# Five-inch FPV freestyle quadcopter

**Who needs it and why**
- Film crews and flying schools fly by live video, with an action camera aboard.
- They own their aircraft, crash them often and repair them themselves. A crash should cost one or two outer pieces, not the aircraft.

**Goals**
- Carry a 160 g action camera and a six-cell, 22.2 V pack of up to 250 g.
- Thrust in short bursts of at least 6 times all-up weight. Otherwise, cruising and hovering.
- Mass without pack: 550 g at most.
- Size without propellers and antennas: 210 x 210 x 85 mm at most, to fit the crews' cases.
- Flight camera tilt adjustable from 15 to 25 degrees upward.
- Settings changed over USB-C with nothing taken off.

**Repair**
- Propellers and rotating motor parts change without soldering.
- Every frame piece can be replaced singly with hand tools.

**Must fit**
- Action camera: two 3 mm fingers, M5 cross screw.
- Pack: XT60 plug.
- Flight camera: 20 mm wide, M2 threads in both sides.
- Digital video transmitter: 33.5 x 33.5 x 13 mm, 9 W, M2 threads on a 25.5 mm square.
- Satellite receiver: 18 x 18 x 6 mm, with a view of the sky.
- Control receiver with a T antenna, 55 mm across.

**Surroundings**
- Dry weather, 0 to 40 °C. Dust, and landings on grass.

**Making**
- 1,500 aircraft a year.
- The maker is a small workshop for precision mechanical and electronic assemblies.
- It stocks no carbon-fibre sheet, and can't fill long tapers under 1 mm thick in stiff plastics.

---

## What the aircraft has to lift

I plan for 490 g of aircraft, a 250 g pack and a 160 g camera: 900 g, or 8.8 N. Six times that is 53 N, so each rotor must give over 13 N.

A 129 mm propeller at 30,000 rpm, with an assumed thrust coefficient of 0.2, gives 0.2 x 1.225 x 500² x 0.129⁴ = 17 N. Four give 68 N, or 7.7 times the weight. That leaves something for a tired pack.

## How far apart the motors stand

The motor diagonal is 210 mm. Neighbouring propellers then pass 19 mm apart, and the tips clear the nose by 3 mm. At 200 mm the discs would cut almost 2 mm into the nose beside the flight camera. A longer diagonal only adds arm weight and slows the turns.

## Arms on edge

The usual arm is one flat strip. Near the root, my two arms for each motor have about 48 mm² of section between them. A flat strip 5 mm thick with that area has a second moment of 100 mm⁴. The same material as two 3 mm plates on edge has about 2,100 mm⁴, and shows the downwash only 6 mm of width. The flat arm is quicker to change, but too limp in the sheet this shop has.

So eight truss arms form a four-pointed star. Each is 12 mm deep at the motor and 17 mm at the root, with triangular windows. Half of 17 N at 72 mm, on the 95 mm³ left beside the root slot, gives 6 MPa.

The sheet is phenolic laminate, routed. It bears about 100 MPa in bending, five times the thrust stress even if notches triple that, but it is much less stiff and strong than carbon-epoxy. Crash strength and vibration are this frame's open questions.

## Holding eight plates without glue

At the tip, an aluminium wedge sits between two arms and takes one cross screw from each. Tabs on the arms enter the motor plate. Two standoffs and three M3 screws tie it to a foot plate below.

At the root, tabs enter both centre plates. A milled post backs two arms from inside. A key presses them onto it from outside and hooks a slot in each, so an arm can't pull out on its tabs alone. The key is 7075 because its screw bends it hard; posts, wedges and standoffs are 6061.

## Where the boxes go

The centre plates are 17 mm apart. The video transmitter lies between them on 3 mm spacers, which leaves room beneath for the battery strap. Slatted panels and a window in the top plate are meant to let its 9 W out. With the same arms, putting it under the canopy instead would add its 13 mm to a 76 mm aircraft and break the 85 mm limit.

The speed controller and flight controller stand on the top plate, on silicone grommets. The pack hangs under the bottom plate on two rubber pads, because the canopy and action camera fill the top. The price is that the aircraft lands on its pack. A stone could dent a cell and set it alight, so a stiff tray must be strapped on under the pack. Its shape, its thickness and its hold in the strap are still to be worked out, and then crash-tested.

## Motor and propeller

The propeller drives directly. Lifting 17 N takes about 390 W ideally, and 650 W at 60 percent efficiency; at 30,000 rpm that is 0.21 N m. The 1,750 rpm/V winding gives 60 / (2π x 1,750) = 0.0055 N m per amp, so 0.22 N m at its 40 A peak. With a guessed efficiency that doesn't prove 17 N, but the 13 N needed takes only 0.16 N m, for seconds. The lasting rating is 20 A.

A complete bought motor would work, but ties repairs to its supplier's spares. I buy the wound stator, magnets and bearings, and make the base, bell, flux ring and shaft. Base and bell are turned and milled from 7075, the ring is broached steel, and the shaft is ground 42CrMo4.

Two 4 x 9 x 4 mm bearings sit in the base. The shaft slides into them by hand and is kept by one screw, a washer and an O-ring. A driver reaches that screw through the foot plate's window and a hole in the motor plate. The rotor therefore comes out with the cage closed and the leads soldered. Thrust passes through the O-ring to the lower bearing, so I must measure how far the rotor rises.

The propellers are moulded polycarbonate in two hands. Their backs stay thick until close to the trailing edge, since the mould won't fill a long thin taper. That costs some drag.

## A canopy that carries its own equipment

A bare upper deck on pillars is lighter but leaves the boards open to grass. The canopy is moulded in PA6-GF30 with 1.8 mm walls; its glass fibre lets satellite signals through. It holds both cameras, the satellite receiver and the video antenna, and comes off with them as one unit. Two wings cover the motor leads and screw to the deck.

The action camera mount is milled from 7075. Its tongues lie under the canopy's brow and roof, so they resist a tipping camera along with the two side screws.

The antenna bracket is printed in PA12, because its holes run in three directions and a mould would need slides for them. The soft tail cover, control antenna holder and lead sleeves are moulded TPU.

## Wiring

Three leads run from each motor down an arm, through a flat sleeve and under a wing. The camera, antenna and satellite leads have service loops, so that the canopy can stand beside the frame while plugged in.

The XT60 plug takes 60 A for long, or 15 A a motor. Full throttle asks for 160 A, so it is for seconds only. The flight controller only warns the pilot so far; it must also cut the total back to 60 A, and tests must show how soon. There is no fuse, since one that blew would drop the aircraft. The radio disarms it, and pulling the plug isolates it.

The flight controller's four sockets have different numbers of ways. A narrow plug can still be forced askew into a wider socket, so the battery-voltage and 12 V plugs go in first.

## Building and mending

1. Build the rotors and motors, screw them to their plates, and close the cages round the arms.
2. Stand the arms in the bottom plate; add posts, keys and post screws.
3. Fit the transmitter, control receiver and panels, then the top plate.
4. Slide in the tail cover with the battery plug, slip on the lead sleeves, and add and solder the boards.
5. Fit out the canopy beside the frame, plug it in and screw it down. The propellers go on last.

Changing an arm means opening its cage and lifting the canopy and top plate. The motor leads are soldered to a board on that plate and have no service loops, so some may have to be unsoldered. That is slow, but needs only hand tools and a soldering iron.

## Check against the brief

- **Payload, 160 g camera and 250 g pack:** at full thrust they bear down with 12 N and 19 N. The hold of the mount, canopy screws and 20 mm strap is to be worked out; crash strength of all to be tested.
- **Thrust, 6 times weight:** 7.7 by estimate; to be tested, also with a pack at 0 °C.
- **Mass, 550 g:** 490 g so far; to be weighed again with the pack tray and heat sinks.
- **Size, 210 x 210 x 85 mm:** met with the pack off, 187 x 187 x 76 mm; to be measured again with the pack tray, which may add 9 mm.
- **Camera tilt, 15 to 25 degrees:** met, 10 to 31.6 degrees. Only friction holds it, so a knock can shift it; the screws' torque must be worked out.
- **USB-C with nothing removed:** met, through a 17 x 10 mm window in the canopy's right side. The transmitter's socket takes an angled plug through the bottom plate; the pack tray must leave it free.
- **Rotor and propeller without soldering:** met. A new stator does need soldering.
- **Frame pieces singly, by hand tools:** met; spare motor plates and top plates are supplied with their press nuts in. Most pieces need only drivers; an arm or the top plate may also need a soldering iron, which the brief rules out only for propellers and rotating motor parts.
- **Units to be fitted:** met for four; the transmitter on its spacers takes 16 of the bay's 17 mm. The 3.05 mm slots for the action camera's 3 mm fingers still need a tolerance, and the satellite receiver's view past that camera a test.
- **Crash damage kept to outer pieces:** to be tested. I won't release the phenolic frame for flight before crash and vibration tests.
- **Grass and dust:** missed, since a stone in the grass could dent the bare pack. Boards are covered, but canopy and motors are vented; to be tested.
- **40 °C:** missed. The speed controller could reach about 220 °C at 10 W in still air, by a rough estimate. Hover needs only about 7 A in all, but lasting full load must be measured first. From 100 °C the speed controller must lower its power as it heats, but never below what a landing needs; that limit isn't set up yet. The transmitter's 9 W on 40 cm² would heat it by some 190 K in still air, at 12 W/m²K. Board and transmitter must also get heat sinks in moving air, their sizes to be worked out from the measured heat.
- **1,500 a year:** 6 a working day; the machine hours for 24 motors and 48 arms are to be worked out. Steep shut-offs in the canopy mould, and small board parts that may lift in soldering, need a pilot run.

## Fire risks

The model below has no pack tray, heat sinks or power limits yet. All hold up its release, and so do the tests of both limits. Tray and heat sinks together may weigh 60 g before the aircraft passes 550 g.

design.py (build123d, millimetres) builds the pieces and their assembly, and ends with product, the parts list, where each made piece names the folder of its shop programs. Its other words: bodies: what moves as one, the first standing still; joins: how the copies of a body hold; joints: a tree, each at 0 in the pose drawn; holds_by: the pair that keeps a setting, or hand, or load; flexible: thin and springy; stops: copies that meet at the end of a range; cables: drawn only; order: each copy with the way it comes from, and how far; show: about six seconds of the product at work; yearly: how many are made in a year; spec: the ratings, loads, sizes and flows of such a product; drives: what moves each axis; tools: tool points with their payload; balances: it walks, flies, swims or balances. Part 1 of 2:

FILE: design.py
"""Five-inch FPV quadcopter on a star of upright truss arms. The nose points to -y, the aircraft's left is +x."""
import functools
from math import cos, pi, radians, sin, sqrt, tan

from build123d import *


# ---------------------------------------------------------------- frame
WHEELBASE = 210
HALF_SPAN = WHEELBASE / 2 / sqrt(2)
CAGE_ANGLES = {"front left": -45, "front right": -135, "rear right": 135, "rear left": 45}
PLATE_T, FOOT_T, PAD_T = 3, 2.5, 1.5
CAGE_GAP, BAY_GAP = 12, 17
Z_ARM = PAD_T + PLATE_T
Z_MOTOR = Z_ARM + CAGE_GAP + PLATE_T
Z_TOP = Z_ARM + BAY_GAP
Z_DECK = Z_TOP + PLATE_T
M2_CLEAR, M25_CLEAR, M3_CLEAR, M3_SINK, M2_SINK = 2.2, 2.7, 3.2, 6.8, 4.6

# An arm is measured along its middle plane from the motor axis, and up from its lower edge.
ARM_SPLAY = 19
ARM_SWEEP = 45 - ARM_SPLAY
ARM_TIP, ARM_RISE_FROM, ARM_RISE_TO, ARM_ROOT = 6.5, 22, 68, 77
ARM_SCREW_AT = 18.5
ARM_TAB, ROOT_TAB = (13, 18), (72.5, 76)  # into the motor plate, and into both centre plates
ARM_TAB_H, TAB_PLAY, SNUG, RELIEF_D, LEAD_IN = 2.8, 0.3, 0.1, 1.6, 0.8
ARM_SLOT = (70.2, 74.5, 4, 13)
WINDOW_R = 0.8
# right-angled windows: the corner along the arm and up, then the two legs
ARM_WINDOWS = [(25.2, 9.3, -4.4, -4.6), (27.2, 10, 5.4, -5.4), (37.6, 4.8, -6.2, 6.2), (40.3, 4.8, 6.9, 6.9),
               (51, 11.6, -7.4, -7.4), (53.8, 12.6, 8.6, -8.4), (67, 4.8, -9, 9.2)]

# A cage is measured from the motor axis, x outward along the diagonal.
STANDOFF_AT, STANDOFF_D = (7.5, 10), 6.3
STANDOFF_PILOT = (4.1, 1.5)  # stands in the motor plate under the press nut
WEDGE_SCREW_AT, WEDGE_FROM, WEDGE_TO = -15.3, -12, -21.8
WEDGE_THREAD, WEDGE_DRILL = 3.8, 4.4
CAGE_LOBE, CAGE_WAIST, CAGE_HEEL = (12.1, 15.9, 4.6), (-7, 10.7, 40), (-22.4, 7.2, 2)
FOOT_HOLLOW = 1.3
FOOT_WINDOW = [(4.5, 7, 2), (-7, 4, 2)]
MOTOR_PCD, MOTOR_CLEAR_D = 16, 6.5  # the 16 x 16 M3 cross pattern of 22 mm motors

# A root is measured from the frame's centre, y outward.
POST_NOSE, POST_NOSE_W, POST_BACK, POST_SCREW_AT = 46, 4, 35, 40
POST_NECK, POST_NECK_R, POST_WING, POST_WING_T = 3.3, 2.1, 12, 2.2
POST_NOTCH, POST_RELIEF, POST_RELIEF_H, POST_THREAD = 42.4, 43.2, 2, 5.8
KEY_H, KEY_FACE, KEY_FACE_W, KEY_W = 6, 47, 11, 17
KEY_T, KEY_PAD, KEY_CLAW, KEY_PLAY, KEY_RELIEF_D = 4.2, 4.2, 2, 0.2, 1.2
EDGE_R = 0.4

PLATE_OUTLINE = [(10, -49, 14), (26.5, -23.5, 3), (35, -22.5, 2), (51, -8.3, 1.5), (51, 8.3, 1.5), (35, 22.5, 2),
                 (26.5, 23.5, 3), (13.5, 44, 6)]
FORK = [(12, 53, 1), (7.1, 53, 0.5), (7.1, 48.9, 1.1)]
PLATE_EAR = [(-31, 23, 1.5), (-31, 28, 3), (-23, 29.3, 1.5)]
EAR_HOLE = (-27, 25.3)
WING_SCREW_AT, CLINCH_HOLE = 46.5, 4.2
STACK_PITCH, VIDEO_PITCH, VIDEO_PITCH_SMALL = 30.5, 25.5, 20
PANEL_AT, PANEL_ANGLE, PANEL_L, PANEL_T, PANEL_TAB = (17, 28), -54, 23, 2, (8, 2.5)
PANEL_SLATS, SLAT_PITCH, SLAT_W, SLAT_L, SLAT_ANGLE = 5, 3.3, 1.6, 12, 64
CABLE_SLOT_AT, CABLE_SLOT = 24, (27, 9)  # wide enough for the antenna socket
DECK_WINDOW = 22  # air for the video module
WING_WINDOW, WING_WINDOW_FROM = (17.3, 24, 2), 17.2  # for the battery strap, a finger and an angled USB-C plug
STRAP_W, STRAP_T = 20, 1.5
PAD_SIZE, PAD_AT = (32, 20, 4), 25.5

# ---------------------------------------------------------------- motor, heights from its seat
BASE_T, BASE_FOOT_D, BASE_BOSS_D, BASE_TUBE_D, BASE_H, BASE_WEB = 3, 5.5, 12.6, 10.6, 13, 4.4
BEARING, BALL_D = (4, 9, 4), 1.6  # 684 with MC4 play, 8 to 13 microns; the seats take about 4 of them
BEARING_LOW, BASE_SHOULDER_D, BASE_SEAT_D = 3, 7.8, BEARING[1] - 0.01  # N7 seats
STATOR_D, STATOR_H, STATOR_Z, TEETH = 22, 7, 5.7, 12
YOKE_R, TOOTH_W, SHOE_T, SLOT_GAP = 6.5, 1.8, 0.7, 1.2
COIL_W, COIL_END = 3.3, 1.6
POLES, MAGNET_T, MAGNET_H, MAGNET_ARC, AIR_GAP = 14, 1.1, 7.5, 21, 0.2
POCKET_ARC, POCKET_DEPTH = 21.5, 0.3  # each magnet's seat in the ring
GLUE = 0.02
BELL_D, BELL_EDGE_D, BELL_Z, BELL_RIM_Z, BELL_TOP, BELL_SEAT_D = 28, 27.6, 4.2, 16.3, 18.5, 11
BELL_CEILING, BELL_SHOULDER_D, RING_D, RING_H, RING_EDGE = 14.8, 23.4, 26.8, 9, 0.3  # the ring carries 1.8 T
RING_BORE = STATOR_D + 2 * (AIR_GAP + MAGNET_T)
RING_TOP = BELL_Z + RING_H
SPOKES, SPOKE_SLOPE, BELL_WINDOW_R = 5, 30, 1.1
BELL_WINDOW = [(7.2, 2.3), (10.6, 4.1), (11.7, 0)]
FORK_WINDOW, FORK_FLOOR = [(9.4, 0, 0.8), (12.8, 2.1, 0.8)], 14.5  # where each spoke forks at the rim
SHAFT_D, SHAFT_TOP, SHAFT_THREAD_FROM, SHAFT_END = 5, 32.5, 23.5, 2.2
SHAFT_COLLAR_D, SHAFT_STEP_D, SHAFT_PRESS = 7, 5.4, 0.025
JOURNAL_D = BEARING[0] - 0.006  # ground g5: it slides in by hand, and the O-ring preloads both bearings
SHAFT_SCREW = (2.5, 5.5, 6.5)  # thread, its depth, drilled depth

# ---------------------------------------------------------------- propeller 5.1 x 3.6 inch
HUB_D, HUB_H, HUB_BORE, HUB_DRAFT, BLADES = 13, 6.7, 5.1, 0.15, 3
HUB_CORES = (6, 4.4, 1.7, 4.5)  # count, radius, diameter, depth
# radius; leading edge across and up; trailing edge across and up; thickness; swell all round, which blends the root into the hub
BLADE_ROWS = [(4.6, 4.2, 4, -4.2, 2.2, 2.4, 1.4), (7, 4.5, 4.6, -4.1, 1.7, 2.4, 0.65), (10.5, 5.2, 5.4, -4.4, 1.1, 2.3, 0.15), (15.5, 6.2, 5.9, -4.9, 0.7, 2, 0),
              (22, 6.9, 6.1, -5, 0.6, 1.7, 0), (30, 7, 5.9, -4.3, 0.8, 1.55, 0), (40, 6.9, 5.4, -3.2, 1.9, 1.4, 0),
              (50, 6.6, 5, -2.2, 2.6, 1.3, 0), (57, 6, 4.7, -1.7, 2.85, 1.25, 0), (61, 4.7, 4.4, -1.6, 3, 1.2, 0), (63.4, 2.5, 3.9, -1.5, 3.05, 1.1, 0),
              (64.7, 0.2, 3.45, -1.5, 3.15, 0.75, 0)]
BLADE_NOSE, BLADE_CREST, BLADE_TRAIL_R = 0.35, 0.42, 0.15  # nose radius a thickness, thickest place a chord, trailing edge
BLADE_SHOULDER = (1.2, 1.1)  # distance from the trailing edge, and thickness there: the mould fills no longer taper under 1 thick

# ---------------------------------------------------------------- canopy, heights from the floor
WALL = 1.8
Z_BELT, Z_BROW, Z_ROOF, BELT_GROOVE = 42.7, 58.7, 63.3, 0.35
# half outlines from nose to tail
CANOPY_FOOT = [(11.5, -47.3), (15.3, -41.5), (17.3, -30), (28.4, -17.4), (28.4, 17.4), (23.5, 27), (20, 33.5), (7.1, 53.3), (6.9, 65), (4.6, 67.3)]
CANOPY_BELT = [(11.4, -47.1), (15, -41.5), (16.7, -29.5), (26.3, -16), (26.3, 17), (17.2, 25.5), (16.6, 31.5), (6.7, 53), (6.5, 64.6), (4.3, 66.8)]
CANOPY_ROOF = [(11.2, -46.8), (14.2, -41.5), (14.3, -20), (15.5, -12), (15.5, 13), (15.4, 16), (15.2, 31), (6.2, 52.6), (6, 64.2), (4, 66.3)]
CHIN, CHEEK_TIP, BROW_Y, STEP, ROOF_END, KNEE, TAIL_END = (-41.5, 32.4), 46, -35.3, (-22, -17), 17, (53.3, 36.8), (67.5, 34.4)
NOSE_WINDOW = [(10.7, Z_DECK - 1), (10.4, 52.3), (7.8, 55.5)]
HATCH = [(12.7, -32.2), (12.7, -17.5), (8, -13.3)]
CHEEK_X, DRAFT = 12.6, 0.6
PORT = (17, 10, 40.8)
FIN_X, FIN_W, FIN_TOP_W = 10, 3.4, 0.9
FIN_SIDE = [(-7.5, 63.2), (0, 65.6), (18, 65.6), (28, 58.3), (30.4, 53.4)]
FIN_MIDDLE = [(-7.5, 63.2), (0, 65.6), (18, 65.6), (31.5, 55.8), (33.9, 50.8)]
WING_OUTLINE = [(25, 17.2), (35, 17.2), (50.3, 7.3)]
WING_ROOT_Z, WING_SLOPE, WING_T, WING_SEAT_Z, WING_LEG = 33.2, 8.7, 2, 28, (42.6, 6.8)
WING_RIBS, RIB_L, RIB_W, RIB_H = (35.3, 40.4), 20.4, 2.6, 1.9
BROW_NOTCHES = [(2.5, 3), (7.4, 3), (12.2, 5)]
VENTS, VENT_AT, VENT_STEP, VENT_L, VENT_W, VENT_ANGLE = 3, (47.2, 36.3), (-2.8, -2.7), 10, 1.4, -39
TAIL_SLOTS, TAIL_SLOT_PITCH, TAIL_SLOT_AT, TAIL_SLOT, REAR_SLOT_Z, REAR_SLOT_W = 3, 2.8, (59.5, 30.5), (6.5, 1.2), 29.5, 5.5
FRONT_SCREW, REAR_SCREW, SIDE_BOSS_D = (-27.2, 54.6), (28.8, 43.4), 7
FRONT_BOSS_X, REAR_BOSS_X, REAR_SEAT_X = 16.7, 17.5, 14.2
CAMERA_PIVOT, CAMERA_SEAT_X, CAMERA_TILT = (-37.1, 38.5), 13.5, 20
CAMERA_RANGE = (-10, 11.6)  # from the tilt as drawn: the camera meets the action mount at one end and the brow at the other
ANTENNA_AT, ANTENNA_LEAN, ANTENNA_HOLE = (42.4, 43.2), 22, 10.6
BRACKET_SCREW, BRACKET_PILOT_D = (8, 40.8), 1.85
BRACKET_BOSS_D, BRACKET_BOSS_Z = 5.2, 39

# ---------------------------------------------------------------- fittings
PRONG_AT, PRONG_R, PRONG_T, PRONG_GAP, PRONG_HOLE = (-24.3, 68.3), 7.5, 3, 3.05, 5.2  # GoPro three-prong mount for 3 mm fingers, M5
PRONG_BOSS, PRONG_BOSS_EDGE, PRONG_SLOT_Z = (12, 2), 0.5, 58.8
PRONGS_W = 3 * PRONG_T + 2 * PRONG_GAP
MOUNT_W, MOUNT_DECK, MOUNT_THREAD, MOUNT_DRILL = 25, 58.4, 5.5, 6.5
MOUNT_BELLY = [(-34.3, 56.85), (-34.3, 55.6, EDGE_R), (-32, 55, 4.2), (-29.4, 51.7, 2.5), (-25, 51.7, 2.5), (-20, 56.5, 4.2), (-10.5, 60, EDGE_R),
               (-10.5, 61.45, EDGE_R)]
CAMERA_BODY, CAMERA_AXIS, CAMERA_BACK, CAMERA_FRONT, LENS_R, HOOD_R = (20, 19), 5, 9, 16.6, 8.8, 11.1
CAMERA_CHIN = (10, 9, 7.6)  # width, length, depth under the pivot
CAMERA_SPACER, CAMERA_WASHER = (5, 2.6), (5, 0.5)
REAR_SPACER_D, REAR_SPACER_L, SPACER_THREAD, SPACER_DRILL, SPACER_EDGE = 5, 2 * REAR_SEAT_X - 0.2, 6, 7, 0.3
SMA_D, SMA_HEX, SMA_HEX_H = 6.35, 8, 2  # SMA bulkhead, 1/4-36
BRACKET_W, BRACKET_RING_D, BRACKET_SEAT, BRACKET_END, BRACKET_EAR, PRINT_PLAY = 10.4, 8.6, -2, 5.8, (4.4, 2.5), 0.2
TAIL_COLUMN = [(6.8, 49.2), (6.8, 65), (4.5, 67.3)]
TAIL_BLOCK = [(3.4, 47.4), (11.9, 47.4), (11.9, 53), (3.4, 53)]
TAIL_WEDGE = [(6, 48.6), (15, 48.6), (15, 61.5), (11, 65.3), (6, 65.3)]
TAIL_WEDGE_Z, TAIL_GROOVE_Z, TAIL_GROOVE_DEPTH, TAIL_WALL = (12, 17.3), (22.6, 19.6), 0.5, 1.3
XT60 = [(-7.8, 4.05), (5.3, 4.05), (7.8, 1.6)]  # XT60E1-M panel plug
XT60_Y, XT60_H, XT60_PITCH, XT60_CUP_H, XT60_EARS, XT60_SCREW_PITCH = 57, 12, 7.2, 4, (27, 8, 4), 20.5
PLUG_FORK = (8.05, 52.4, 1)  # the bottom plate's notch for it
RX_ANTENNA_AT, RX_EAR_AT, RX_EAR_T, RX_BODY_D, RX_SPAN, RX_SLEEVE_D = 16.8, 8, 3.5, 3.6, 55, 8.5
SLEEVE_FROM, SLEEVE_L, SLEEVE_H, SLEEVE_T, SLEEVE_WALL, SLEEVE_OUT, SLEEVE_Z = 32.5, 21, 10.2, 3.8, 0.8, 4.8, 11.8
LEAD_D, LEAD_PITCH = 1.7, 2.7
BATTERY_LEAD_D, CAP_LEAD_D = 3.4, 1.3
SOFT_GRIP = 0.3  # squeeze of the soft holders
RX_EAR_HOLE = RX_BODY_D - SOFT_GRIP

# ---------------------------------------------------------------- electronics
VOLTS, MOTOR_KV, RATED_AMPS, PEAK_AMPS, VIDEO_VOLTS = 22.2, 1750, 20, 40, 12
BOARD_T, BOARD_HOLE, GROMMET_D, GROMMET_H, NUT_H = 1.6, 4, 6, 7, 2.4
ESC_HALF, ESC_TAIL, FC_SIZE, BOARD_R = 24, 27, (39, 37), 4
ESC_OUTLINE = [(17.6, -ESC_HALF, 2), (ESC_HALF, -16.2, 2), (ESC_HALF, 16.6, 2), (18.8, ESC_HALF, 2), (13, ESC_HALF, 1), (13, ESC_TAIL, 1)]
Z_GROMMET = Z_DECK + NUT_H
Z_ESC = Z_GROMMET + (GROMMET_H - BOARD_T) / 2
Z_FC = Z_ESC + GROMMET_H
BRIDGE_PITCH, PHASE_PAD_AT = 5.9, ESC_HALF - 1.9
PHASE_PADS = [(1.5 * BRIDGE_PITCH, PHASE_PAD_AT), (PHASE_PAD_AT, 1.5 * BRIDGE_PITCH), (PHASE_PAD_AT, 0.5 * BRIDGE_PITCH)]  # of one quarter
BATTERY_PAD, SOCKET_X, VIDEO_SOCKET_X, Z_SOCKET = (3.5, 23.5), 5.2, -6.2, 3.1
CAP_D, CAP_L, CAP_END, CAP_Y, CAP_LEG_PITCH, CAP_LEG = 8, 20, 7, 32.5, 3.5, (0.6, 1.5)
Z_CAP = Z_DECK + CAP_D / 2
CAP_PAD, CAP_PAD_PITCH, CAP_HOLE_D = (9.8, 25.4), 2.8, 1.1
TIE_X, TIE_W, TIE_T, TIE_HEAD, TIE_LEAN, TIE_SLOT = -6.5, 2.5, 1, (4.7, 5, 3.6), 20, (35.4, 2.4)
VIDEO_SIZE, VIDEO_H, VIDEO_LIFT, USB_Z = 33.5, 13, 3, 4.5
COAX_SOCKET, HARNESS_SOCKET, UFL_SOCKET = (6, 2.5), (-10, 6), (8, 4)  # across and up the module's front, front and back
GPS_SIZE, GPS_H, GPS_Y = 18, 6, 2
RECEIVER_SIZE, RECEIVER_Y = (18, 11, 3.4), 26

BOTTOM = (Align.CENTER, Align.CENTER, Align.MIN)
TOP = (Align.CENTER, Align.CENTER, Align.MAX)


# ================================================================ sketch helpers
def outline(corners, plane=Plane.XY):
    """A flat face through corners (x, y) or (x, y, fillet radius)."""
    if sum(a[0] * b[1] - a[1] * b[0] for a, b in zip(corners, [*corners[1:], corners[0]])) < 0:
        corners = corners[::-1]
    points, runs = [Vector(c[0], c[1]) for c in corners], []
    for k, corner in enumerate(corners):
        here, radius = points[k], corner[2] if len(corner) > 2 else 0
        back, on = (points[k - 1] - here).normalized(), (points[(k + 1) % len(points)] - here).normalized()
        half = radians(back.get_angle(on)) / 2
        reach = radius / tan(half)
        runs.append([here + back * reach, here + (back + on).normalized() * (radius / sin(half) - radius), here + on * reach] if radius else [here])
    edges = []
    for run, after in zip(runs, runs[1:] + runs[:1]):
        if len(run) > 1:
            edges.append(Edge.make_three_point_arc(*run))
        edges.append(Edge.make_line(run[-1], after[0]))
    return plane * Face(Wire(edges))


def both_x(half):
    return [*half, *((-c[0], *c[1:]) for c in reversed(half) if c[0])]


def both_y(half):
    return [*half, *((c[0], -c[1], *c[2:]) for c in reversed(half) if c[1])]


def inset(points, by):
    """The polygon with each side moved inward; its corners run anticlockwise."""
    out = []
    for k, p in enumerate(points):
        a, b = (Vector(*p) - Vector(*points[k - 1])).normalized(), (Vector(*points[(k + 1) % len(points)]) - Vector(*p)).normalized()
        mitre = (Vector(-a.Y, a.X) + Vector(-b.Y, b.X)) * (by / (1 + a.dot(b)))
        out.append((p[0] + mitre.X, p[1] + mitre.Y))
    return out


def level(z):
    return Plane.XY.offset(z)


def along_arm(s, out, side):
    """A point of a cage: s along the arm on that side, and out from its middle plane."""
    a = radians(ARM_SPLAY)
    return -s * cos(a) + out * sin(a), side * (s * sin(a) + out * cos(a))


def arm_plane(side):
    """Where an arm lies in its cage: x along it, y up, z through it."""
    plane = Plane((0, 0, Z_ARM), x_dir=(*along_arm(1, 0, side), 0), z_dir=(*along_arm(0, side, side), 0))
    return plane.offset(-PLATE_T / 2)


def root_face(across, out):
    """How far from the frame's centre an arm's face lies, at that distance beside a root; out: 1 outer, -1 inner face."""
    a = radians(ARM_SWEEP)
    return HALF_SPAN - (HALF_SPAN - across) * tan(a) + out * PLATE_T / 2 / cos(a)


SQUARE = [(1, 1), (-1, 1), (-1, -1), (1, -1)]
CAGE_SCREWS = [STANDOFF_AT, (STANDOFF_AT[0], -STANDOFF_AT[1]), (WEDGE_SCREW_AT, 0)]
MOTOR_SCREWS = [(MOTOR_PCD / 2, 0), (0, MOTOR_PCD / 2), (-MOTOR_PCD / 2, 0), (0, -MOTOR_PCD / 2)]
POST_SCREWS = [(POST_SCREW_AT, 0), (0, POST_SCREW_AT), (-POST_SCREW_AT, 0), (0, -POST_SCREW_AT)]
STACK_SCREWS = [(x * STACK_PITCH / 2, y * STACK_PITCH / 2) for x, y in SQUARE]
VIDEO_SCREWS = [(x * VIDEO_PITCH / 2, y * VIDEO_PITCH / 2) for x, y in SQUARE]
PANEL_PLACES = [Location((x * PANEL_AT[0], y * PANEL_AT[1]), x * y * PANEL_ANGLE) for x, y in SQUARE]
PLUG_SCREWS = [(side * XT60_SCREW_PITCH / 2, XT60_Y) for side in (1, -1)]
BRACKET_SCREWS = [(side * BRACKET_SCREW[0], BRACKET_SCREW[1]) for side in (1, -1)]
CAGES = [Rot(0, 0, a) * Pos(WHEELBASE / 2, 0) for a in CAGE_ANGLES.values()]


def make_truss_arm():
    def tab(span, z, way):
        return [(span[0], z), (span[0], z + way * ARM_TAB_H, LEAD_IN), (span[1], z + way * ARM_TAB_H, LEAD_IN), (span[1], z)]

    slot_from, slot_to, slot_low, slot_high = ARM_SLOT
    with BuildPart() as arm:
        extrude(outline([(ARM_TIP, 0), *tab(ROOT_TAB, 0, -1), (ARM_ROOT, 0), (ARM_ROOT, BAY_GAP), *tab(ROOT_TAB, BAY_GAP, 1)[::-1], (ARM_RISE_TO, BAY_GAP),
                         (ARM_RISE_FROM, CAGE_GAP), *tab(ARM_TAB, CAGE_GAP, 1)[::-1], (ARM_TIP, CAGE_GAP)]), PLATE_T)
        for s, z, run, rise in ARM_WINDOWS:
            extrude(outline([(s, z, WINDOW_R), (s + run, z, WINDOW_R), (s, z + rise, WINDOW_R)]), PLATE_T, mode=Mode.SUBTRACT)
        with BuildSketch():
            with Locations(((slot_from + slot_to) / 2, (slot_low + slot_high) / 2)):
                RectangleRounded(slot_to - slot_from, slot_high - slot_low, WINDOW_R)
            with Locations((ARM_SCREW_AT, CAGE_GAP / 2)):
                Circle(M3_CLEAR / 2)
            for (start, end), z in ((ARM_TAB, CAGE_GAP), (ROOT_TAB, 0), (ROOT_TAB, BAY_GAP)):
                with Locations((start - RELIEF_D / 2, z), (end + RELIEF_D / 2, z)):
                    Circle(RELIEF_D / 2)
        extrude(amount=PLATE_T, mode=Mode.SUBTRACT)
    return arm.part


def tab_slots(tab, cages, end_play):
    """The slots for that tab of both arms of each cage: their places, their size, and their drilled corners."""
    places = [cage * Location(along_arm(sum(tab) / 2, 0, side), -side * ARM_SPLAY) for cage in cages for side in (1, -1)]
    length, width, inward = tab[1] - tab[0] + end_play, PLATE_T + TAB_PLAY, 0.55
    return places, (length, width), [(place * Pos(x * (length / 2 - inward), y * (width / 2 - inward))).position for place in places for x, y in SQUARE]


MOTOR_SLOTS, ROOT_SLOTS = tab_slots(ARM_TAB, [Location()], TAB_PLAY), tab_slots(ROOT_TAB, CAGES, SNUG)


def slot_sketch(places, size, corners):
    with BuildSketch() as slots:
        with Locations(*places):
            Rectangle(*size)
        with Locations(*corners):
            Circle(RELIEF_D / 2)
    return slots.sketch


def make_motor_plate():
    slots = slot_sketch(*MOTOR_SLOTS)
    with BuildPart() as plate:
        extrude(outline(both_y([CAGE_LOBE, CAGE_WAIST, CAGE_HEEL, (CAGE_HEEL[0] + 1.3, 0, 12)])), PLATE_T)
        with BuildSketch():
            add(slots)
            Circle(MOTOR_CLEAR_D / 2)
            with Locations(*CAGE_SCREWS):
                Circle(CLINCH_HOLE / 2)
        extrude(amount=PLATE_T, mode=Mode.SUBTRACT)
        with Locations(Plane.XY.rotated((180, 0, 0))), Locations(*MOTOR_SCREWS):
            CounterSinkHole(M3_CLEAR / 2, M3_SINK / 2, counter_sink_angle=90)
    return plate.part


def make_foot_plate():
    x, y, r = CAGE_LOBE
    with BuildPart() as plate:
        extrude(outline(both_y([(x + 0.8, y + 0.2, r), CAGE_WAIST, CAGE_HEEL, (CAGE_HEEL[0] + 1.3, 0, 12)]) + [(x - FOOT_HOLLOW, 0, 30)]), FOOT_T)
        extrude(outline(both_y(FOOT_WINDOW)), FOOT_T, mode=Mode.SUBTRACT)
        with Locations(Plane.XY.rotated((180, 0, 0))), Locations(*CAGE_SCREWS):
            CounterSinkHole(M3_CLEAR / 2, M3_SINK / 2, counter_sink_angle=90)
    return plate.part


def make_top_plate():
    """Its slots are chamfered underneath, so that it finds the tabs of arms and vent panels."""
    slots = slot_sketch(*ROOT_SLOTS)
    with BuildPart() as plate:
        extrude(outline(both_x(PLATE_OUTLINE + FORK)), PLATE_T)
        with BuildSketch():
            add(slots)
            RectangleRounded(DECK_WINDOW, DECK_WINDOW, 4)
            with Locations((0, CABLE_SLOT_AT), (0, -CABLE_SLOT_AT)):
                SlotOverall(*CABLE_SLOT)
            with Locations((TIE_X, TIE_SLOT[0])):
                SlotCenterToCenter(TIE_W, TIE_SLOT[1])
            with Locations(*PANEL_PLACES):
                SlotCenterToCenter(PANEL_TAB[0], PANEL_T + SNUG)
            with Locations((WING_SCREW_AT, 0), (-WING_SCREW_AT, 0)):
                Circle(CLINCH_HOLE / 2)
        extrude(amount=PLATE_T, mode=Mode.SUBTRACT)
        with BuildSketch(), Locations(*PANEL_PLACES):
            SlotCenterToCenter(PANEL_TAB[0], PANEL_T + SNUG + 2 * LEAD_IN)
        extrude(amount=LEAD_IN, taper=45, mode=Mode.SUBTRACT)
        with Locations(*ROOT_SLOTS[0]):
            Cone(PLATE_T / 2 + LEAD_IN, PLATE_T / 2, LEAD_IN, align=BOTTOM, mode=Mode.SUBTRACT)
        for face, screws in ((level(PLATE_T), POST_SCREWS), (Plane.XY.rotated((180, 0, 0)), STACK_SCREWS)):
            with Locations(face), Locations(*screws):
                CounterSinkHole(M3_CLEAR / 2, M3_SINK / 2, counter_sink_angle=90)
    return plate.part


def make_bottom_plate():
    """Two tines under the tail fins carry the battery plug."""
    tine = [*((*corner, 1) for corner in TAIL_WEDGE[1:4]), (PLUG_FORK[0], TAIL_WEDGE[3][1], 1), PLUG_FORK]
    corners, slots = both_x(PLATE_OUTLINE + tine), slot_sketch(*ROOT_SLOTS)
    at_ear = corners.index((-PLATE_OUTLINE[6][0], *PLATE_OUTLINE[6][1:]))
    corners[at_ear:at_ear + 1] = PLATE_EAR[::-1]
    with BuildPart() as plate:
        extrude(outline(corners), PLATE_T)
        with BuildSketch():
            add(slots)
            with GridLocations(2 * WING_WINDOW_FROM + WING_WINDOW[0], 0, 2, 1):
                RectangleRounded(*WING_WINDOW)
            with Locations(*PANEL_PLACES):
                SlotCenterToCenter(PANEL_TAB[0], PANEL_T + SNUG)
            with GridLocations(VIDEO_PITCH_SMALL, VIDEO_PITCH_SMALL, 2, 2):
                Circle(M2_CLEAR / 2)
            with Locations(*PLUG_SCREWS):
                Circle(M25_CLEAR / 2)
            with Locations(EAR_HOLE):
                Circle(M3_CLEAR / 2)
        extrude(amount=PLATE_T, mode=Mode.SUBTRACT)
        with Locations(Plane.XY.rotated((180, 0, 0))):
            with Locations(*POST_SCREWS):
                CounterSinkHole(M3_CLEAR / 2, M3_SINK / 2, counter_sink_angle=90)
            with Locations(*VIDEO_SCREWS):
                CounterSinkHole(M2_CLEAR / 2, M2_SINK / 2, counter_sink_angle=90)
    return plate.part


def make_vent_panel():
    """Slatted side of the video bay; its tabs stand in slots of the centre plates."""
    half, high, tab, tip = PANEL_L / 2, (BAY_GAP - TAB_PLAY) / 2, PANEL_TAB[0] / 2, BAY_GAP / 2 + PANEL_TAB[1]
    with BuildPart() as panel:
        extrude(outline(both_x([(tab, -tip, 0.5), (tab, -high, WINDOW_R), (half, -high, 0.5), (half, high, 0.5), (tab, high, WINDOW_R), (tab, tip, 0.5)])), PANEL_T)
        with BuildSketch():
            with GridLocations(SLAT_PITCH, 0, PANEL_SLATS, 1):
                SlotOverall(SLAT_L, SLAT_W, rotation=SLAT_ANGLE)
        extrude(amount=PANEL_T, mode=Mode.SUBTRACT)
    return panel.part


def make_battery_pad():
    with BuildPart() as pad:
        with BuildSketch():
            RectangleRounded(*PAD_SIZE)
        extrude(amount=PAD_T)
    return pad.part


# ================================================================ aluminium blocks and spacers
def post_section():
    """The nose stands between two arm roots; the wings back their inner faces."""
    a = radians(ARM_SWEEP)
    wing = (POST_WING, root_face(POST_WING, -1))
    return both_x([(4, POST_BACK, 2), (wing[0] + POST_WING_T * sin(a), wing[1] - POST_WING_T * cos(a), EDGE_R), (*wing, EDGE_R),
                   (POST_NECK, root_face(POST_NECK, -1), POST_NECK_R), (POST_NOSE_W / 2, POST_NOSE, EDGE_R)])


def make_root_post():
    with BuildPart() as post:
        extrude(outline(post_section()), BAY_GAP)
        with Locations((0, POST_NOTCH, BAY_GAP / 2)):
            Box(KEY_W, 5, KEY_H + KEY_PLAY, align=(Align.CENTER, Align.MIN, Align.CENTER), mode=Mode.SUBTRACT)
        with Locations((0, POST_RELIEF, BAY_GAP)):  # room for the wing screw's press nut
            Box(KEY_W, 5, POST_RELIEF_H, align=(Align.CENTER, Align.MIN, Align.MAX), mode=Mode.SUBTRACT)
        with Locations(Location((0, POST_SCREW_AT, 0)), Location((0, POST_SCREW_AT, BAY_GAP), (180, 0, 0))):
            Cylinder(1.5, POST_THREAD, align=BOTTOM, mode=Mode.SUBTRACT)
        with Locations((0, POST_SCREW_AT)):
            Hole(1.25)
        with Locations((0, POST_SCREW_AT, BAY_GAP / 2)):
            Cylinder(1.5, 14, rotation=(90, 0, 0), mode=Mode.SUBTRACT)
    return post.part


def key_hook():
    """The corner between a pad and its claw."""
    a = radians(ARM_SWEEP)
    x = HALF_SPAN - (ARM_SLOT[1] - SNUG) * cos(a) - PLATE_T / 2 * sin(a)
    return x, root_face(x, 1)


def key_section(hook_r=0):
    """Two pads press the arms onto the post's wings, and two claws hook their slots."""
    a, (x, y) = radians(ARM_SWEEP), key_hook()
    tip = (x + KEY_CLAW * sin(a), y - KEY_CLAW * cos(a))
    return both_x([(KEY_PAD - 0.9, KEY_FACE - KEY_T, 1), (KEY_PAD, root_face(KEY_PAD, 1)), (x, y, hook_r), (*tip, 0.3), (KEY_W / 2, tip[1] + 0.4, 0.3),
                   (KEY_W / 2, KEY_FACE - 3, 1), (KEY_FACE_W / 2, KEY_FACE, EDGE_R)])


def make_root_key():
    """Its screw is tightened to 1 N m, which bends it with 275 MPa."""
    x, y = key_hook()
    with BuildPart() as key:
        extrude(outline(key_section()), KEY_H)
        with Locations((x, y), (-x, y)):
            Hole(KEY_RELIEF_D / 2)
        with Locations((0, KEY_FACE, KEY_H / 2)):
            Cylinder(M3_CLEAR / 2, 10, rotation=(90, 0, 0), mode=Mode.SUBTRACT)
    return key.part


def wedge_section():
    flank = lambda x: -x * tan(radians(ARM_SPLAY)) - PLATE_T / 2 / cos(radians(ARM_SPLAY))
    return both_y([(WEDGE_FROM, flank(WEDGE_FROM), 1), (WEDGE_TO, flank(WEDGE_TO), EDGE_R)])


def make_cage_wedge():
    with BuildPart() as wedge:
        extrude(outline(wedge_section()), CAGE_GAP)
        with Locations((WEDGE_SCREW_AT, 0)):
            Hole(M3_CLEAR / 2)
        for side in (1, -1):
            with Locations(Plane((*along_arm(ARM_SCREW_AT, -PLATE_T / 2, side), CAGE_GAP / 2), z_dir=(*along_arm(0, -1, side), 0))):
                Cylinder(1.5, WEDGE_THREAD, align=BOTTOM, mode=Mode.SUBTRACT)
                Cylinder(1.25, WEDGE_DRILL, align=BOTTOM, mode=Mode.SUBTRACT)
    return wedge.part


def make_cage_standoff():
    with BuildPart() as standoff:
        Cylinder(STANDOFF_D / 2, CAGE_GAP, align=BOTTOM)
        chamfer(standoff.edges().filter_by(GeomType.CIRCLE), SPACER_EDGE)
        Cylinder(STANDOFF_PILOT[0] / 2, CAGE_GAP + STANDOFF_PILOT[1], align=BOTTOM)
        chamfer(standoff.edges().filter_by(GeomType.CIRCLE).sort_by(Axis.Z)[-1], SPACER_EDGE)
        Hole(M3_CLEAR / 2)
    return standoff.part


def make_rear_spacer():
    """Spans the canopy between its rear screws and carries the antenna bracket."""
    with BuildPart() as spacer:
        Cylinder(REAR_SPACER_D / 2, REAR_SPACER_L)
        chamfer(spacer.edges().filter_by(GeomType.CIRCLE), SPACER_EDGE)
        for face in spacer.faces().filter_by(Plane.XY):
            with Locations(Plane(face)):
                Hole(1.5, SPACER_THREAD)
                Hole(1.25, SPACER_DRILL)
    return spacer.part


def make_camera_spacer():
    with BuildPart() as spacer:
        Cylinder(CAMERA_SPACER[0] / 2, CAMERA_SPACER[1], align=BOTTOM)
        Hole(M2_CLEAR / 2)
    return spacer.part


def mount_section():
    """Side outline: the prong, the belly round the cross screws, and a tongue under brow and roof."""
    y, z = PRONG_AT
    return [(y + PRONG_R, MOUNT_BELLY[-1][1]), (y + PRONG_R, z + PRONG_R, PRONG_R - 0.05), (y - PRONG_R, z + PRONG_R, PRONG_R - 0.05),
            (y - PRONG_R, MOUNT_BELLY[0][1]), *MOUNT_BELLY]


def mount_shoulder():
    """What stays at full width beside the prongs."""
    y, z = PRONG_AT
    return [(y - PRONG_R, 50), (y + PRONG_R - 2, 50), (y + PRONG_R - 2, MOUNT_DECK, 3), (y - PRONG_R, MOUNT_DECK, 3)]


def make_action_mount():
    with BuildPart() as mount:
        extrude(outline(mount_section(), Plane.YZ), MOUNT_W / 2, both=True)
        for side in (1, -1):
            with BuildSketch(Plane.YZ.offset(side * PRONGS_W / 2)):
                with Locations(PRONG_AT):
                    Rectangle(40, 40)
                add(outline(mount_shoulder()), mode=Mode.SUBTRACT)
            extrude(amount=side * MOUNT_W, mode=Mode.SUBTRACT)
        with Locations(Plane.YZ.offset(-PRONGS_W / 2)), Locations(PRONG_AT):
            Cylinder(PRONG_BOSS[0] / 2, PRONG_BOSS[1], align=TOP)
        chamfer(mount.edges(Select.LAST).filter_by(GeomType.CIRCLE).sort_by(Axis.X)[0], PRONG_BOSS_EDGE)
        with Locations(*[(side * (PRONG_T + PRONG_GAP) / 2, PRONG_AT[0], PRONG_SLOT_Z) for side in (1, -1)]):
            Box(PRONG_GAP, 2 * PRONG_R + 20, 20, align=BOTTOM, mode=Mode.SUBTRACT)
        with Locations(Plane.YZ.offset(-PRONGS_W / 2 + PRONG_T)), Locations(PRONG_AT):
            Cylinder(PRONG_HOLE / 2, MOUNT_W, align=BOTTOM, mode=Mode.SUBTRACT)
            Cylinder(2.5, MOUNT_W, align=TOP, mode=Mode.SUBTRACT)
        for side in (1, -1):
            with Locations(Plane((side * MOUNT_W / 2, *FRONT_SCREW), z_dir=(side, 0, 0))):
                Hole(1.5, MOUNT_THREAD)
                Hole(1.25, MOUNT_DRILL)
    return mount.part


# ================================================================ motor
def base_star():
    foot, r = MOTOR_PCD / 2 + BASE_FOOT_D / 2, BASE_FOOT_D / 2
    quarter = [(foot, 0.3 - r, r - 0.2), (foot, r - 0.3, r - 0.2), (BASE_WEB, BASE_WEB, 2.2)]
    turn = lambda c, k: (*tuple(Vector(c[0], c[1]).rotate(Axis.Z, 90 * k))[:2], c[2])
    return [turn(c, k) for k in range(4) for c in quarter]


def make_motor_base():
    bore, width = BASE_SEAT_D / 2, BEARING[2]
    with BuildPart() as base:
        extrude(outline(base_star()), BASE_T)
        revolve(outline([(0, BASE_T), (BASE_BOSS_D / 2, BASE_T), (BASE_BOSS_D / 2, STATOR_Z), (BASE_TUBE_D / 2, STATOR_Z),
                         (BASE_TUBE_D / 2, BASE_H - 0.2), (BASE_TUBE_D / 2 - 0.2, BASE_H), (0, BASE_H)], Plane.XZ), Axis.Z)
        revolve(outline([(0, 0), (bore + 0.3, 0), (bore, 0.3), (bore, BEARING_LOW + width), (BASE_SHOULDER_D / 2, BEARING_LOW + width),
                         (BASE_SHOULDER_D / 2, BASE_H - width), (bore, BASE_H - width), (bore, BASE_H - 0.2), (bore + 0.2, BASE_H), (0, BASE_H)],
                        Plane.XZ), Axis.Z, mode=Mode.SUBTRACT)
        with Locations(*MOTOR_SCREWS):
            Hole(1.5)
    return base.part


def bell_window():
    """One of the five openings, at the bell's ceiling; its walls slope outward from there."""
    (inner, narrow), (outer, wide), (crown, _) = BELL_WINDOW
    return both_y([(inner, narrow, BELL_WINDOW_R), (outer, wide, BELL_WINDOW_R), (crown, 0, 8)])


def make_motor_bell():
    """Ring and magnets stop on its shoulder. The finished rotor is balanced to G6.3 with putty inside the ring's open end"""
    edge = BELL_EDGE_D / 2
    with BuildPart() as bell:
        with BuildSketch(Plane.XZ):
            with BuildLine():
                ThreePointArc((edge, BELL_Z), (BELL_D / 2, (BELL_Z + BELL_RIM_Z - 0.5) / 2), (edge, BELL_RIM_Z - 0.5))
                Polyline((edge, BELL_RIM_Z - 0.5), (edge - 0.5, BELL_RIM_Z), (BELL_SEAT_D / 2, BELL_TOP), (SHAFT_D / 2, BELL_TOP), (SHAFT_D / 2, BELL_CEILING + 0.3),
                         (SHAFT_D / 2 + 0.3, BELL_CEILING), (BELL_SHOULDER_D / 2, BELL_CEILING), (BELL_SHOULDER_D / 2, RING_TOP), (RING_D / 2, RING_TOP),
                         (RING_D / 2, BELL_Z), (edge, BELL_Z))
            make_face()
        revolve(axis=Axis.Z)
        for k in range(SPOKES):
            extrude(outline(bell_window(), level(BELL_CEILING).rotated((0, 0, k * 360 / SPOKES))), BELL_TOP - BELL_CEILING + 0.1,
                    taper=-SPOKE_SLOPE, mode=Mode.SUBTRACT)
            extrude(outline(both_y(FORK_WINDOW), level(FORK_FLOOR).rotated((0, 0, (k + 0.5) * 360 / SPOKES))), BELL_TOP - FORK_FLOOR, mode=Mode.SUBTRACT)
    return bell.part


def make_flux_ring():
    """The ribs between its pockets space the magnets."""
    outside, rib = RING_D / 2 - GLUE, RING_BORE / 2 - POCKET_DEPTH
    with BuildPart() as ring:
        revolve(outline([(rib + RING_EDGE, 0), (outside, 0), (outside, RING_H - RING_EDGE), (outside - RING_EDGE, RING_H), (rib, RING_H), (rib, RING_EDGE)], Plane.XZ), Axis.Z)
        for k in range(POLES):
            wall = Plane.XZ.rotated((0, 0, k * 360 / POLES - POCKET_ARC / 2))
            revolve(outline([(rib - 1, 0), (RING_BORE / 2, 0), (RING_BORE / 2, RING_H), (rib - 1, RING_H)], wall), Axis.Z, POCKET_ARC, mode=Mode.SUBTRACT)
    return ring.part


def shaft_profile():
    """Radius and height, from the lower end to the tip."""
    journal, seat, stud, tip = JOURNAL_D / 2, (SHAFT_D + SHAFT_PRESS) / 2, SHAFT_D / 2, SHAFT_TOP
    return [(journal - 0.2, SHAFT_END), (journal, SHAFT_END + 0.2), (journal, BASE_H), (SHAFT_STEP_D / 2, BASE_H), (SHAFT_STEP_D / 2, BASE_H + 0.5),
            (SHAFT_COLLAR_D / 2, BASE_H + 0.5), (SHAFT_COLLAR_D / 2, BELL_CEILING), (seat, BELL_CEILING), (seat, BELL_TOP - 0.4), (stud, BELL_TOP),
            (stud, tip - 0.6), (stud - 0.6, tip)]


def make_motor_shaft():
    thread, depth, drilled = SHAFT_SCREW
    with BuildPart() as shaft:
        revolve(outline([(0, SHAFT_END), *shaft_profile(), (0.6, SHAFT_TOP), (0, SHAFT_TOP - 1)], Plane.XZ), Axis.Z)
        with Locations((0, 0, SHAFT_END)):
            Cylinder(thread / 2, depth, align=BOTTOM, mode=Mode.SUBTRACT)
            Cylinder(2.05 / 2, drilled, align=BOTTOM, mode=Mode.SUBTRACT)
    return shaft.part


def make_stator_core():
    with BuildPart() as core:
        with BuildSketch():
            Circle(STATOR_D / 2)
            Circle(STATOR_D / 2 - SHOE_T, mode=Mode.SUBTRACT)
            with PolarLocations(STATOR_D / 2, TEETH, 180 / TEETH):
                Rectangle(3 * SHOE_T, SLOT_GAP, mode=Mode.SUBTRACT)
            with PolarLocations((YOKE_R + STATOR_D / 2 - SHOE_T) / 2, TEETH):
                Rectangle(STATOR_D / 2 - YOKE_R, TOOTH_W)
            Circle(YOKE_R)
            Circle(BASE_TUBE_D / 2 + GLUE, mode=Mode.SUBTRACT)
        extrude(amount=STATOR_H)
    return core.part


def make_stator_winding():
    """Twelve coils, linked by the wire that crosses from tooth to tooth."""
    inner, outer = YOKE_R + 0.1, STATOR_D / 2 - SHOE_T - 0.2
    with BuildPart() as winding:
        for k in range(TEETH):
            with BuildSketch(Plane(Rot(0, 0, k * 360 / TEETH) * Pos(inner, 0, STATOR_H / 2) * Plane.YZ.location)):
                SlotOverall(STATOR_H + 2 * COIL_END, COIL_W, rotation=90)
                Rectangle(TOOTH_W, STATOR_H, mode=Mode.SUBTRACT)
            extrude(amount=outer - inner)
        revolve(outline([(inner + 0.3, -1.2), (inner + 1, -1.2), (inner + 1, -0.4), (inner + 0.3, -0.4)], Plane.XZ), Axis.Z)
    return winding.part

def make_magnet():
    inner = STATOR_D / 2 + AIR_GAP
    with BuildPart() as magnet:
        revolve(outline([(inner, 0), (RING_BORE / 2 - GLUE, 0), (RING_BORE / 2 - GLUE, MAGNET_H), (inner, MAGNET_H)], Plane.XZ), Axis.Z, MAGNET_ARC)
    return magnet.part


# ================================================================ propellers
def blade_edges(radius, lead_y, lead_z, trail_y, trail_z, thick, swell):
    """Centres and radii of a section's two round edges."""
    nose, tail = BLADE_NOSE * thick + swell, BLADE_TRAIL_R + swell
    return Vector(radius, lead_y - nose, lead_z), Vector(radius, trail_y + tail, trail_z), nose, tail


def blade_section(*row):
    """A flat-bottomed aerofoil: round nose, arched back and thin trailing edge."""
    (lead, trail, nose, tail), (thick, swell), (run, least) = blade_edges(*row), row[-2:], BLADE_SHOULDER
    chord = lead - trail
    way = lambda degrees: chord.normalized().rotate(Axis.X, degrees)
    on_back = lambda share, depth: lead - chord * share + way(90) * (depth + 2 * swell - nose + (nose - tail) * share)
    crest, shoulder = on_back(BLADE_CREST, thick), on_back(1 - min(run / chord.length, 0.3), min(least, 0.9 * thick))
    brow, chin, back, heel = lead + way(75) * nose, lead - way(90) * nose, trail + way(135) * tail, trail - way(90) * tail
    return Wire([Edge.make_three_point_arc(chin, lead + way(0) * nose, brow), Edge.make_spline([brow, crest, shoulder, back], [way(165), way(225)]),
                 Edge.make_three_point_arc(back, trail + way(180) * tail, heel), Edge.make_line(heel, chin)])


@functools.cache
def make_propeller_ccw():
    count, radius, d, depth = HUB_CORES
    blade = Solid.make_loft([blade_section(*row) for row in BLADE_ROWS])
    with BuildPart() as propeller:
        Cone(HUB_D / 2, HUB_D / 2 - HUB_DRAFT, HUB_H, align=BOTTOM)
        with PolarLocations(0, BLADES):
            add(blade)
        Cone((HUB_BORE + HUB_DRAFT) / 2, HUB_BORE / 2, HUB_H, align=BOTTOM, mode=Mode.SUBTRACT)
        with PolarLocations(radius, count, 30):
            Cone(d / 2, d / 2 - 0.08, depth, align=BOTTOM, mode=Mode.SUBTRACT)
    return propeller.part


def make_propeller_cw():
    other_hand = make_propeller_ccw()
    with BuildPart() as propeller:
        add(other_hand)
        mirror(about=Plane.XZ, mode=Mode.REPLACE)
    return propeller.part


# ================================================================ canopy
def canopy_outline(z, by):
    """The plan outline at height z, moved in by so much."""
    low, high, (z0, z1) = (CANOPY_FOOT, CANOPY_BELT, (Z_DECK, Z_BELT)) if z <= Z_BELT else (CANOPY_BELT, CANOPY_ROOF, (Z_BELT, Z_ROOF))
    f = (z - z0) / (z1 - z0)
    return outline(inset(both_x([(a[0] + f * (b[0] - a[0]), a[1] + f * (b[1] - a[1])) for a, b in zip(low, high)]), by), level(z))


def canopy_side():
    """The outline from the side, anticlockwise from the chin."""
    nose = CANOPY_FOOT[0][1]
    return [(nose - 3, Z_DECK - 3), (TAIL_END[0] + 3, Z_DECK - 3), (TAIL_END[0] + 3, TAIL_END[1] - 0.5), KNEE, (ROOF_END, Z_ROOF), (STEP[1], Z_ROOF),
            (STEP[0], Z_BROW), (BROW_Y, Z_BROW), (nose - 3, CHEEK_TIP - 3)]


@functools.cache
def canopy_form(by):
    """The faceted body: the skin itself at 0, the room inside it at the wall's thickness."""
    rows = [(Z_DECK - 1, by), (Z_BELT, by), (Z_ROOF + 1, by)] if by else [
        (Z_DECK, 0), (Z_BELT - 0.5, 0), (Z_BELT, BELT_GROOVE), (Z_BELT + 0.3, 0), (Z_ROOF + 1, 0)]
    with BuildPart() as form:
        loft([canopy_outline(*row) for row in rows], ruled=True)
        extrude(outline(inset(canopy_side(), by), Plane.YZ), 40, both=True, mode=Mode.INTERSECT)
    return form.part


def wing_plane(drop=0):
    return Plane((CANOPY_FOOT[3][0] - 1, 0, WING_ROOT_Z - drop), x_dir=(1, 0, -tan(radians(WING_SLOPE))), z_dir=(tan(radians(WING_SLOPE)), 0, 1))


@functools.cache
def wing_hollow():
    """The tunnel for the motor leads, under the left wing and through the wall."""
    (root, half), (skirt, _), (leg, leg_half) = *WING_OUTLINE[:2], WING_LEG
    plan = [(root - 3, half - WALL), (skirt - 0.5, half - WALL), (skirt - 0.5, half + 3), (55, half + 3), (55, leg_half), (leg + 2, leg_half, 0), (leg, leg_half - 2, 0)]
    with BuildPart() as hollow:
        extrude(outline(both_y(plan), level(Z_DECK - 1)), 12, taper=1)
        split(bisect_by=wing_plane(WING_T), keep=Keep.BOTTOM)
    return hollow.part


def wing():
    with BuildPart() as piece:
        extrude(outline(both_y(WING_OUTLINE), level(Z_DECK)), 12, taper=1)
        split(bisect_by=wing_plane(), keep=Keep.BOTTOM)
        for x in WING_RIBS:
            z = WING_ROOT_Z - (x - wing_plane().origin.X) * tan(radians(WING_SLOPE))
            loft([outline(both_x([(w / 2, front), (w / 2, back)]), Plane((x, 0, height)))
                  for w, front, back, height in ((RIB_W + 0.4, -RIB_L / 2 - 1.5, RIB_L / 2, z - 0.5), (0.9, -RIB_L / 2 + 5, RIB_L / 2 - 0.3, z + RIB_H))], ruled=True)
        with Locations((WING_SCREW_AT, 0, WING_SEAT_Z)):
            Cylinder(3, 6, align=BOTTOM, mode=Mode.SUBTRACT)
            Cylinder(M3_CLEAR / 2 + 0.1, 6, align=TOP, mode=Mode.SUBTRACT)
    return piece.part


def fin(x, ridge):
    """A rib along the roof and down the back."""
    roof = lambda y: Z_ROOF - max(y - ROOF_END, 0) * (Z_ROOF - KNEE[1]) / (KNEE[0] - ROOF_END)
    with BuildPart() as rib:
        loft([outline(both_x([(FIN_W / 2, roof(y) - 0.9), (FIN_TOP_W / 2, z)]), Plane.XZ.shift_origin((x, 0, 0)).offset(-y)) for y, z in ridge], ruled=True)
    return rib.part


def inner_pad(x, y, z, width):
    """A flat seat inside the left wall, drafted up to the roof."""
    lean = tan(radians(DRAFT))
    with BuildPart() as pad:
        loft([outline([(x + lean * (z - h), y - w), (24, y - w), (24, y + w), (x + lean * (z - h), y + w)], level(h))
              for h, w in ((z - 3.2, width / 2), (Z_ROOF + 1, width / 2 + 0.4))], ruled=True)
    return pad.part


def nose_window():
    with BuildPart() as window:
        extrude(outline(both_x(NOSE_WINDOW), Plane.XZ.offset(-BROW_Y + 1)), 15)
    return window.part


@functools.cache
def side_openings():
    """Holes, vents and slots of the left side, as the prisms along x that form them."""
    with BuildPart() as cuts:
        with BuildSketch(Plane.YZ.offset(CHEEK_X - 1)):
            with Locations(FRONT_SCREW, REAR_SCREW):
                Circle(M3_CLEAR / 2 + 0.1)
            with Locations(CAMERA_PIVOT):
                Circle(M2_CLEAR / 2 + 0.1)
        extrude(amount=12)
        with Locations(Plane((CAMERA_SEAT_X, *CAMERA_PIVOT), x_dir=(0, 1, 0), z_dir=(1, 0, 0))):
            Cone(CAMERA_WASHER[0] / 2 + 0.2, 3.6, 6, align=BOTTOM)
        with BuildSketch(Plane.YZ.offset(3.5)):
            with Locations(*[(VENT_AT[0] + k * VENT_STEP[0], VENT_AT[1] + k * VENT_STEP[1]) for k in range(VENTS)]):
                Rectangle(VENT_L, VENT_W, rotation=VENT_ANGLE)
            with Locations(TAIL_SLOT_AT), GridLocations(0, TAIL_SLOT_PITCH, 1, TAIL_SLOTS):
                Rectangle(*TAIL_SLOT)
        extrude(amount=20)
    return cuts.part


def port_window():
    with BuildPart() as window:
        with BuildSketch(Plane.YZ.offset(-20)):
            with Locations((0, PORT[2])):
                RectangleRounded(PORT[0], PORT[1], 1)
        extrude(amount=-10, taper=-1)
    return window.part


def rear_slots():
    with BuildPart() as slots:
        with Locations(Plane.XZ.offset(-TAIL_END[0])), Locations((0, REAR_SLOT_Z)), GridLocations(0, TAIL_SLOT_PITCH, 1, TAIL_SLOTS):
            Box(REAR_SLOT_W, TAIL_SLOT[1], 6)
    return slots.part


def left_and_right(shape):
    return [shape, shape.mirror(Plane.YZ)]


@functools.cache
def canopy_room():
    pads = [inner_pad(CHEEK_X, *FRONT_SCREW, 7), inner_pad(CAMERA_BODY[0] / 2 + CAMERA_SPACER[1], *CAMERA_PIVOT, 5.6), inner_pad(REAR_SEAT_X, *REAR_SCREW, 6)]
    form, pads = canopy_form(WALL), [p for pad in pads for p in left_and_right(pad)]
    with BuildPart() as room:
        add(form)
        add(pads, mode=Mode.SUBTRACT)
        with Locations(level(BRACKET_BOSS_Z)), Locations(*BRACKET_SCREWS):
            Cone(BRACKET_BOSS_D / 2, BRACKET_BOSS_D / 2 + 0.1, 9, align=BOTTOM, mode=Mode.SUBTRACT)
    return room.part


@functools.cache
def make_canopy():
    skin, room, nose = canopy_form(0), canopy_room(), CANOPY_FOOT[0][1]
    ribs = [fin(0, FIN_MIDDLE), fin(FIN_X, FIN_SIDE), fin(-FIN_X, FIN_SIDE)]
    wings, tunnels = left_and_right(wing()), left_and_right(wing_hollow())
    openings = [nose_window(), port_window(), rear_slots(), *left_and_right(side_openings())]
    fall = (Z_BROW - CHEEK_TIP + 3) / (BROW_Y - nose + 3)
    with BuildPart() as canopy:
        add(skin)
        extrude(outline([(CHIN[0], Z_DECK), (nose - 1, CHIN[1] + 1.4), (nose - 1, Z_DECK)], Plane.YZ), 20, both=True, mode=Mode.SUBTRACT)
        add(ribs + wings)
        for side in (1, -1):
            for x, at in ((FRONT_BOSS_X, FRONT_SCREW), (REAR_BOSS_X, REAR_SCREW)):
                with Locations(Plane((side * x, *at), z_dir=(side, 0, 0))):
                    Cone(SIDE_BOSS_D / 2 + 0.1, SIDE_BOSS_D / 2, 3, align=TOP)
                    if at is REAR_SCREW:
                        Cone(SIDE_BOSS_D / 2 - 0.4, SIDE_BOSS_D / 2, 3, align=BOTTOM, mode=Mode.SUBTRACT)
        add(room, mode=Mode.SUBTRACT)
        add(tunnels + openings, mode=Mode.SUBTRACT)
        extrude(outline(both_x(HATCH), level(Z_BROW - 2.5)), 9, taper=-DRAFT, mode=Mode.SUBTRACT)
        with Locations((0, ANTENNA_AT[0], KNEE[1])):
            Cone(ANTENNA_HOLE / 2, ANTENNA_HOLE / 2 + 0.2, 13, align=BOTTOM, mode=Mode.SUBTRACT)
        with Locations(level(BRACKET_BOSS_Z)), Locations(*BRACKET_SCREWS):
            Cylinder(BRACKET_PILOT_D / 2, 9, align=BOTTOM, mode=Mode.SUBTRACT)
        for x, run in BROW_NOTCHES:
            y, z = BROW_Y - 0.5, Z_BROW - 0.5 * fall
            for side in (1, -1):
                extrude(outline([(y, z + 1), (y - run, z + 1), (y - run, z - run * fall - 0.6), (y, z - 0.6)], Plane.YZ.offset(side * x)), 0.5, both=True, mode=Mode.SUBTRACT)
    return canopy.part


# ================================================================ holders
def tail_slope(drop=0):
    """The top of the left tail fin."""
    (low, high), rim = TAIL_WEDGE_Z, TAIL_WEDGE[1][0]
    return Plane((rim, 0, low), z_dir=(high - low, 0, rim - TAIL_COLUMN[0][0])).offset(-drop)


def tail_hollow():
    """The shaft for the battery leads, the seat of the plug's ears in both fins, and a core in each block."""
    (length, width, _), (_, (x, front), (_, back), _), shaft = XT60_EARS, TAIL_BLOCK, TAIL_COLUMN[0][0] - TAIL_WALL
    with BuildPart() as side:
        extrude(outline(both_y([(TAIL_COLUMN[-1][0], width / 2 + KEY_PLAY), (length / 2 + KEY_PLAY, width / 2 + KEY_PLAY)]), Plane((0, XT60_Y, Z_ARM))), 14, taper=DRAFT)
        split(bisect_by=tail_slope(WALL), keep=Keep.BOTTOM)
        extrude(outline(inset([(shaft, front), (x, front), (x, back), (shaft, back)], 1.5), level(Z_ARM)), BAY_GAP - 2, taper=DRAFT)
    with BuildPart() as hollow:
        extrude(outline(inset(both_x(TAIL_COLUMN), TAIL_WALL), level(PAD_T)), Z_DECK - PAD_T, taper=DRAFT)
        add(left_and_right(side.part))
    return hollow.part


def make_tail_holder():
    """A soft cover over the battery plug and its leads. It slides in between the centre plates, and the plug's ears keep it there."""
    hollow = tail_hollow()
    with BuildPart() as side:
        extrude(outline(TAIL_WEDGE, level(Z_ARM)), 14, taper=1)
        split(bisect_by=tail_slope(), keep=Keep.BOTTOM)
        extrude(outline(TAIL_BLOCK, level(Z_ARM)), BAY_GAP, taper=DRAFT)
    with BuildPart() as holder:
        extrude(outline(both_x(TAIL_COLUMN), level(Z_ARM)), Z_DECK - Z_ARM, taper=DRAFT)
        extrude(outline(both_x([(TAIL_COLUMN[0][0], XT60_Y + XT60_EARS[1] / 2 + KEY_PLAY), *TAIL_COLUMN[1:]]), level(Z_ARM)), -PLATE_T)
        add(left_and_right(side.part))
        add(hollow, mode=Mode.SUBTRACT)
        for z in TAIL_GROOVE_Z:
            x = TAIL_COLUMN[0][0] - (z - Z_ARM) * tan(radians(DRAFT)) - TAIL_GROOVE_DEPTH
            for way in (1, -1):
                groove = [(way * x, z - 0.3), (way * (x + 1), z - 1.3), (way * (x + 1), z + 1.3), (way * x, z + 0.3)]
                extrude(outline(groove, Plane.XZ.offset(-TAIL_SLOT_AT[0])), TAIL_SLOT[0] / 2 + 0.75, both=True, mode=Mode.SUBTRACT)
    return holder.part


def make_antenna_holder():
    """Slips over the two standoffs of a cage; its ears hold the receiver's T antenna."""
    x, y = STANDOFF_AT
    half, ear = CAGE_GAP / 2 - 0.05, RX_ANTENNA_AT
    with BuildPart() as holder:
        with Locations((x, y), (x, -y)):
            Cone(RX_SLEEVE_D / 2, RX_SLEEVE_D / 2 - 0.1, half, align=BOTTOM)
        extrude(outline(both_y([(x + 1.5, y), (x + 3.5, y)])), 2, taper=1)
        for side in (1, -1):
            extrude(outline([(x + 2, side * RX_EAR_AT - RX_EAR_T / 2), (ear + 4, side * RX_EAR_AT - RX_EAR_T / 2),
                             (ear + 4, side * RX_EAR_AT + RX_EAR_T / 2), (x + 2, side * RX_EAR_AT + RX_EAR_T / 2)]), half - 0.4, taper=1)
        extrude(outline([(ear + 4.5, 1), (ear + 4.5, half), (ear - 1, half)], Plane.XZ), 2 * y, both=True, mode=Mode.SUBTRACT)
        mirror(about=Plane.XY)
        with Locations((x, y), (x, -y)):
            Hole(STANDOFF_D / 2)
        with Locations((ear, 0)):
            Cylinder(RX_EAR_HOLE / 2, 4 * y, rotation=(90, 0, 0), mode=Mode.SUBTRACT)
    return holder.part
